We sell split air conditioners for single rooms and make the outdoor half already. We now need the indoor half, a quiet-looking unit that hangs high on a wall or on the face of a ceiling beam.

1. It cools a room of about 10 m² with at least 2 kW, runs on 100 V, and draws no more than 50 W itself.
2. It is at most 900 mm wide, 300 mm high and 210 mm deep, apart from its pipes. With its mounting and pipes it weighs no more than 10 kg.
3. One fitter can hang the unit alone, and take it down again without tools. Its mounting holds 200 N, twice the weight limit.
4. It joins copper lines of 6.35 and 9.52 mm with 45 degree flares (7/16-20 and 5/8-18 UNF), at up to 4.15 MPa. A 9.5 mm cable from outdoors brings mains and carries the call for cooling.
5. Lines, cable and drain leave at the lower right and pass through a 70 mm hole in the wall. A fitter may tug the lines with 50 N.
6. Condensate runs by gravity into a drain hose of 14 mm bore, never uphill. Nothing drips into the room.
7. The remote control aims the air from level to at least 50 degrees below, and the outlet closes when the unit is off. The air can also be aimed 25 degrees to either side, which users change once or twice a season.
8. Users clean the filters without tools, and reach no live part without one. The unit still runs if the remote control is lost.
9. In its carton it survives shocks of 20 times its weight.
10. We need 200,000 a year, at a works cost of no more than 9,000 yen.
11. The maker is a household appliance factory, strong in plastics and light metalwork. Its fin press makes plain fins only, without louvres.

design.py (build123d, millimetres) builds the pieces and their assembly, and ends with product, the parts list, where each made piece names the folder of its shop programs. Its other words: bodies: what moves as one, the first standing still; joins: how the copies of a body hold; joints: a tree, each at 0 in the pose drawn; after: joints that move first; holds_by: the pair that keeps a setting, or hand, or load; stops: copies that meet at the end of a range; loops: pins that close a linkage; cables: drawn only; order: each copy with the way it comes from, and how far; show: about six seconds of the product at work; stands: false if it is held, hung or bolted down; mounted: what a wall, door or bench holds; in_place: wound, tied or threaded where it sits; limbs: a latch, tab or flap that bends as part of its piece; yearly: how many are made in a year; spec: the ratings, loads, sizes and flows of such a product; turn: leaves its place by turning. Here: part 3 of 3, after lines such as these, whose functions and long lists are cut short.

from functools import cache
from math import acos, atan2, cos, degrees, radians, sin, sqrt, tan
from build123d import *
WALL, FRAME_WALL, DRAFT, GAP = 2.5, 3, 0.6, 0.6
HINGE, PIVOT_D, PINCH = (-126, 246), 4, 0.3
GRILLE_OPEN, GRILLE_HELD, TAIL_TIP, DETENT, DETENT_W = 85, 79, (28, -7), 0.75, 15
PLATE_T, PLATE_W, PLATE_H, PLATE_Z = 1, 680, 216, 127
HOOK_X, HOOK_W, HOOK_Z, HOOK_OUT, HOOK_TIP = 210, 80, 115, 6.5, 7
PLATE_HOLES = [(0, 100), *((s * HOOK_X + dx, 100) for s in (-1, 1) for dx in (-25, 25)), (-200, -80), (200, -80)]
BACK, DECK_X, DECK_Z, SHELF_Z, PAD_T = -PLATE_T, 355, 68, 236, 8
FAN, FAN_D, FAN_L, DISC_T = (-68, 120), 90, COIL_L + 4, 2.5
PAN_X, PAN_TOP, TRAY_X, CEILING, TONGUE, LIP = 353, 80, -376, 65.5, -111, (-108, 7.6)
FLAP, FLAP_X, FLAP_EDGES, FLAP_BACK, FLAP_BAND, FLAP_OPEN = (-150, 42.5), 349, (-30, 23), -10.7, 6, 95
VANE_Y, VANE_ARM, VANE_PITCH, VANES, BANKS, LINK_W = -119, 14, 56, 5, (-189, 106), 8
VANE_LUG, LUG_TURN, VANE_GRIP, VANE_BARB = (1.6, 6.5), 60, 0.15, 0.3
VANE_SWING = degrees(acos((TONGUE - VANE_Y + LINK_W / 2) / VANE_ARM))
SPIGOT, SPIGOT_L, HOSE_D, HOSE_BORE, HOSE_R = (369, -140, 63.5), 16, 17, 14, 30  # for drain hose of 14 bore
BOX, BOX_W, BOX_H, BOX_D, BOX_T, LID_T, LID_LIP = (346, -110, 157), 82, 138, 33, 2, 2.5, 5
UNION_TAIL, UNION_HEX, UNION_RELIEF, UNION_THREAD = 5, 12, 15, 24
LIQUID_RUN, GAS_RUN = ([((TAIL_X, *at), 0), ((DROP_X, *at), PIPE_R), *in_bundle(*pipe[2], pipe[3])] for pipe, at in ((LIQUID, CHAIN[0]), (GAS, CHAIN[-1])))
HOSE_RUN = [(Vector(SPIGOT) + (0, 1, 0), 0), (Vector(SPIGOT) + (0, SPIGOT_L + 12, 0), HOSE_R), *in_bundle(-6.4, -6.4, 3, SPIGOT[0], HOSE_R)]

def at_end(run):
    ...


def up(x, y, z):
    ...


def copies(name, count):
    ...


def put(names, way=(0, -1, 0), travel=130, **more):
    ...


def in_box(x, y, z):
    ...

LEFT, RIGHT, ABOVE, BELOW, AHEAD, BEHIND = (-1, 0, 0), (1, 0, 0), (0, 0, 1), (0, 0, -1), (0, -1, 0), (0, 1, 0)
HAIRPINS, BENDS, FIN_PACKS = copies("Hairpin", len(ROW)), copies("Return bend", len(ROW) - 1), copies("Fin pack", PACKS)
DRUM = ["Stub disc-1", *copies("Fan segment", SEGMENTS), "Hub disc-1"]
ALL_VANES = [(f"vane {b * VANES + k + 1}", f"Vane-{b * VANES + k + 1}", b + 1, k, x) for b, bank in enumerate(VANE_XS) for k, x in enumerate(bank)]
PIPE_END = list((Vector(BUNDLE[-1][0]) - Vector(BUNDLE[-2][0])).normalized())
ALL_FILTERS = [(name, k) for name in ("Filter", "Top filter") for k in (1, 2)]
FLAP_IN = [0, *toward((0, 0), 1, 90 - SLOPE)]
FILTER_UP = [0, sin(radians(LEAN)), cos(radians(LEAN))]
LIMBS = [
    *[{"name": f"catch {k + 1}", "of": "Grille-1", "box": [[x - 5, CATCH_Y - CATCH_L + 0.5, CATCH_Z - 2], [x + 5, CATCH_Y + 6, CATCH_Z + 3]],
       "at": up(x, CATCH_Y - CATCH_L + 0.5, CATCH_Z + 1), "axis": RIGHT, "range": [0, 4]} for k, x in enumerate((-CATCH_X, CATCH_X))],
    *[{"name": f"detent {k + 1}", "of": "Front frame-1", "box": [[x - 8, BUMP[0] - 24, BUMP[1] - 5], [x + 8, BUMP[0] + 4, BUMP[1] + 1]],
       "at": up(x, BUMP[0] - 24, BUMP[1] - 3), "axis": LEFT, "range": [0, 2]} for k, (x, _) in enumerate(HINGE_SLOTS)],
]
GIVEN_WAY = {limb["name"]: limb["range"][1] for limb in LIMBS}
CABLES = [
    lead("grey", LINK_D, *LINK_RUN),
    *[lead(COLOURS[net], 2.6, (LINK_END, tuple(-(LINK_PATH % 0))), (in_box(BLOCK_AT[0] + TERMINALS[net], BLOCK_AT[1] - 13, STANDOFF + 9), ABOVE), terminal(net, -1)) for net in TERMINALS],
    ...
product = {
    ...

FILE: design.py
    "joins": [
        ["Chassis-1", "Wall plate-1", "snap"],
        *[[pin, plate, "crimp"] for pin in HAIRPINS for plate in (*FIN_PACKS, "Left end plate-1", "Right end plate-1")],
        # These joints are hard-brazed by torch, not soft-soldered
        *[[u, HAIRPINS[k + n], "solder"] for k, u in enumerate(BENDS) for n in (0, 1)],
        ["Liquid adaptor-1", HAIRPINS[0], "solder"], ["Gas adaptor-1", HAIRPINS[-1], "solder"],
        *[[f"{line} {end}-1", f"{line} pipe-1", "solder"] for line in ("Liquid", "Gas") for end in ("adaptor", "union")],
        *[[f"{line} wrap-1", f"{line} pipe-1", "press"] for line in ("Liquid", "Gas")], ["Hose wrap-1", "Drain hose-1", "press"],
        # Gutters, liner and pad are bedded in butyl sealant
        *[[f"{side} gutter-1", f"{side} end plate-1", "glue"] for side in ("Left", "Right")],
        ["Pan liner-1", "Drain pan-1", "glue"], ["Scroll pad-1", "Chassis-1", "glue"],
        ["Sensor clip-1", "Gas pipe-1", "clamp"], ["Sensor clip-1", "Thermistor-1", "clamp"],
        ["Thermistor-2", "Front frame-1", "snap"],
        ["Earth nut-1", "Right end plate-1", "press"], ["Coupling-1", "Stepper shaft-1", "press"],
        # Fan, filters and display panel are welded ultrasonically
        *[[a, b, "weld"] for a, b in zip(DRUM, DRUM[1:])],
        ["Stub disc-1", "Stub shaft-1", "overmould"], ["Hub disc-1", "Hub-1", "overmould"],
        ["Bush-1", "Bearing holder-1", "press"], *[[f"Motor ring-{k}", "Fan motor-1", "press"] for k in (1, 2)],
        *[[f"{name} frame-{k}", f"{name} mesh-{k}", "weld"] for name, k in ALL_FILTERS],
        *[[f"{name} frame-{k}", "Front frame-1", "rests"] for name, k in ALL_FILTERS],  # by four ears in pockets, or on two rails
        ["Display panel-1", "Front frame-1", "weld"],
        ["Grille-1", "Front frame-1", "snap"], ["Front frame-1", "Chassis-1", "snap"], *[[cap, "Front frame-1", "snap"] for cap in copies("Screw cap", 2)],
        ["Flap-1", "Drain pan-1", "snap"], ["Flap-1", "Coupling-1", "snap"],
        *[[copy, "Drain pan-1", "snap"] for _, copy, *_ in ALL_VANES],
        ["Drain hose-1", "Drain pan-1", "press"], ["Hose clip-1", "Drain hose-1", "clamp"],
        # The wall holds the collar, and the putty sticks by itself, without glue
        ["Putty-1", "Wall collar-1", "glue"], ["Putty-1", "Lagging-1", "glue"],
    ],
    "joints": [
        {"name": "fan", "type": "hinge", "on": "case", "moves": "fan", "at": up(0, *FAN), "axis": LEFT},
        {"name": "flap", "type": "hinge", "on": "case", "moves": "flap", "at": up(0, *FLAP), "axis": RIGHT, "range": [0, FLAP_OPEN], "holds_by": ["Stepper shaft-1", "Stepper-1"]},
        {"name": "grille", "type": "hinge", "on": "case", "moves": "grille", "at": up(0, *HINGE), "axis": LEFT, "range": [0, GRILLE_OPEN], "after": GIVEN_WAY,
         "holds_by": ["Grille-1", "Front frame-1"]},
        *[{"name": body, "type": "hinge", "on": "case", "moves": body, "at": up(x, VANE_Y, CEILING), "axis": ABOVE,
           **({"range": [-VANE_SWING, VANE_SWING], "holds_by": [copy, "Drain pan-1"]} if k == 0 else {})} for body, copy, _, k, x in ALL_VANES],
        *[{"name": f"link {b}", "type": "hinge", "on": body, "moves": f"link {b}", "at": up(x, VANE_Y + VANE_ARM, CEILING), "axis": ABOVE} for body, _, b, k, x in ALL_VANES if k == 0],
    ],
    "limbs": LIMBS,
    "loops": [{"between": [f"link {b}", body], "at": up(x, VANE_Y + VANE_ARM, CEILING), "axis": ABOVE} for body, _, b, k, x in ALL_VANES if k],
    "stops": [
        *[{"joint": "flap", "at": at, "between": ["Flap-1", "Drain pan-1"]} for at in (0, FLAP_OPEN)],
        {"joint": "grille", "at": GRILLE_OPEN, "between": ["Grille-1", "Front frame-1"]},
        *[{"joint": body, "at": s * VANE_SWING, "between": [f"Link bar-{b}", "Drain pan-1"]} for body, _, b, k, _ in ALL_VANES if k == 0 for s in (-1, 1)],
    ],
    "order": [
        {"group": "coil", "steps": [
            # The stack stays in its nest until the hairpins are laced through it and expanded
            {"put": ["Right end plate-1"]}, put("Earth nut-1", LEFT, 5), *[put(pack, LEFT, 5) for pack in FIN_PACKS[::-1]], put("Left end plate-1", LEFT, 5),
            put(HAIRPINS, LEFT, 630), put([*BENDS, "Liquid adaptor-1", "Gas adaptor-1"], RIGHT, 30), put("Liquid pipe-1", RIGHT, 200), put("Gas pipe-1", RIGHT, 200),
            put(["Liquid union-1", "Gas union-1"], PIPE_END, 20), put(["Liquid flare nut-1", "Gas flare nut-1"], PIPE_END, 20),
            *[put(f"{name}-1", RIGHT, 15) for name in ("Lock washer", "Earth lug", "Earth screw")],
            put("Left gutter-1", LEFT, 40), {"put": ["Right gutter-1"], "path": [[1, 2, 0], [49, 0, 0], [0, 0, -30]]},
            put("Sensor clip-1", (0, 1, 1), 20), put("Thermistor-1", RIGHT, 25), *[{"put": [f"{line} wrap-1"], "in_place": "threaded"} for line in ("Liquid", "Gas")]]},
        {"group": "drive", "steps": [  # the end discs are moulded on rather than slid on
            {"group": "stub end", "steps": [{"put": ["Stub shaft-1"]}, put("Stub disc-1", LEFT, 40)]},
            {"group": "hub end", "steps": [{"put": ["Hub-1"]}, put("Hub disc-1", LEFT, 30)]},
            {"put": ["@stub end"]}, *[put(s, RIGHT, 20) for s in DRUM[1:-1]], put("@hub end", RIGHT, 20),
            {"group": "motor", "steps": [{"put": ["Fan motor-1", "Motor shaft-1"]}, put("Motor ring-1", LEFT, 50), put("Motor ring-2", RIGHT, 20)]},
            put("@motor", RIGHT, 40), put("Set screw-1", BEHIND, 15), put("Bush-1", LEFT, 30), put("Bearing holder-1", LEFT, 30)]},
        {"group": "outlet", "steps": [
            *[{"group": f"bank {bank}", "steps": [
                {"put": [f"Link bar-{bank}"]},
                *[put(copy, BELOW, 10, turn={"at": up(x, VANE_Y + VANE_ARM, CEILING), "axis": ABOVE, "angle": LUG_TURN}) for _, copy, b, _, x in ALL_VANES if b == bank]]} for bank in (1, 2)],
            {"put": ["Drain pan-1"]}, put("@bank 1", BELOW, 7), put("@bank 2", BELOW, 7), put("Pan liner-1", ABOVE, 50)]},
        {"group": "front", "steps": [
            {"put": ["Front frame-1"]}, put(["Lens-1", "Lamp lens-1"], AHEAD, 15), put("Display panel-1", AHEAD, 10),
            put("Display board-1", BEHIND, 120), put(copies("Display screw", 2), BEHIND, 120), put("Thermistor-2", BEHIND, 60)]},
        {"group": "controls", "steps": [
            {"put": ["Control box-1"]}, put(["Main board-1", "Terminal block-1", "Cord clamp-1"], AHEAD, 40),
            put(copies("Board screw", 4) + copies("Terminal screw", 2) + copies("Cord screw", 2), AHEAD, 40)]},
        *[{"group": f"{name} {k}", "steps": [{"put": [f"{name} frame-{k}"]}, put(f"{name} mesh-{k}", AHEAD if name == "Filter" else ABOVE, 10)]} for name, k in ALL_FILTERS],
        {"put": ["Chassis-1"]}, put("Scroll pad-1", BEHIND, 80), put("@drive", AHEAD, 60), put(copies("Retainer", 3)), put(copies("Retainer screw", 6)),
        put("@coil", AHEAD, 600), put("Pipe clamp-1"), put(copies("Coil screw", 2) + copies("Gutter screw", 2) + copies("Clamp screw", 2)),
        {"put": ["@outlet"], "path": [[0, 0, -34], [0, -100, 0]]}, put(copies("Pan screw", 2)),
        {"group": "flap drive", "steps": [{"put": ["Stepper-1", "Stepper shaft-1"]}, put("Coupling-1", RIGHT, 15)]},
        put("@flap drive", LEFT, 60), put(copies("Stepper screw", 2), LEFT, 60),
        # The hose is pushed on with its clip and foam, then bent and laid along the pipes
        {"put": ["Drain hose-1"], "in_place": "threaded"}, {"put": ["Hose clip-1"], "in_place": "opened"}, {"put": ["Hose wrap-1"], "in_place": "threaded"},
        put("@controls", AHEAD, 70), put(copies("Box screw", 2)),
        put("@front", AHEAD, 120), put(copies("Frame screw", 2)), put(copies("Screw cap", 2)), put("Flap-1", [-v for v in FLAP_IN], 60),
        {"put": ["Box lid-1"], "turn": {"at": up(*in_box(0, BOX_H / 2, BOX_D)), "axis": LEFT, "angle": 10}, "path": [[0, 0, -2], [0, -60, 0]]}, put(copies("Lid screw", 2)),
        *[{"put": [f"@Filter {k}"], "path": [[10 * v for v in FILTER_UP], [0, -50, 0]]} for k in (1, 2)],
        *[put(f"@Top filter {k}", (0, -1, tan(radians(DRAFT))), 80) for k in (1, 2)], {"put": ["Grille-1"], "path": [[0, -0.9, 0.9], [0, -60, 0]]},
        # On site the plate stands still, and the unit is hooked on and swung home
        {"group": "wall", "steps": [{"put": ["Wall plate-1"]}, put(copies("Wall screw", len(PLATE_HOLES)), AHEAD, 30)]},
        {"put": ["@wall"], "turn": {"at": up(0, BACK - WALL, PLATE_Z + HOOK_Z), "axis": RIGHT, "angle": 5}, "path": [[0, 1.5, -3], [0, 0, -5], [0, 40, 0]]},
        # Slit foam is closed round the bundle and taped; the bundle goes through the collar; the putty is kneaded in
        {"put": ["Lagging-1"], "in_place": "wound"}, put("Wall collar-1", BEHIND, 150), {"put": ["Putty-1"], "in_place": "poured"},
    ],
    "show": [
        {"light": True, "seconds": 0.5},
        {"move": {"flap": 80, "fan": 360}, "seconds": 1.5},
        {"move": {"flap": 35, "fan": 1440, "vane 1": 25, f"vane {VANES + 1}": -25}, "seconds": 1.5, "steady": True},
        {"move": {"flap": 0, "fan": 1800, "vane 1": 0, f"vane {VANES + 1}": 0}, "seconds": 1},
        {"move": GIVEN_WAY, "seconds": 0.1},
        {"move": {"grille": GRILLE_OPEN}, "seconds": 1.4},
        {"move": dict.fromkeys(GIVEN_WAY, 0), "seconds": 0.1},
    ],
    "cables": CABLES,
    "spec": {
        "grams": 8800, "volts": 100, "watts": 35,
        "flows": [
            {"of": "refrigerant", "bar": 41.5, "in": up(*(at_end(LIQUID_RUN) * Pos(0, 0, UNION_THREAD)).position), "out": up(*(at_end(GAS_RUN) * Pos(0, 0, UNION_THREAD)).position), "bore": 4},
            {"of": "water", "bar": 0, "in": up(*SPIGOT), "out": up(*at_end(HOSE_RUN).position), "bore": 10}],
    },
    "stands": False,
    "mounted": ["Wall plate-1", *copies("Wall screw", len(PLATE_HOLES))],
}
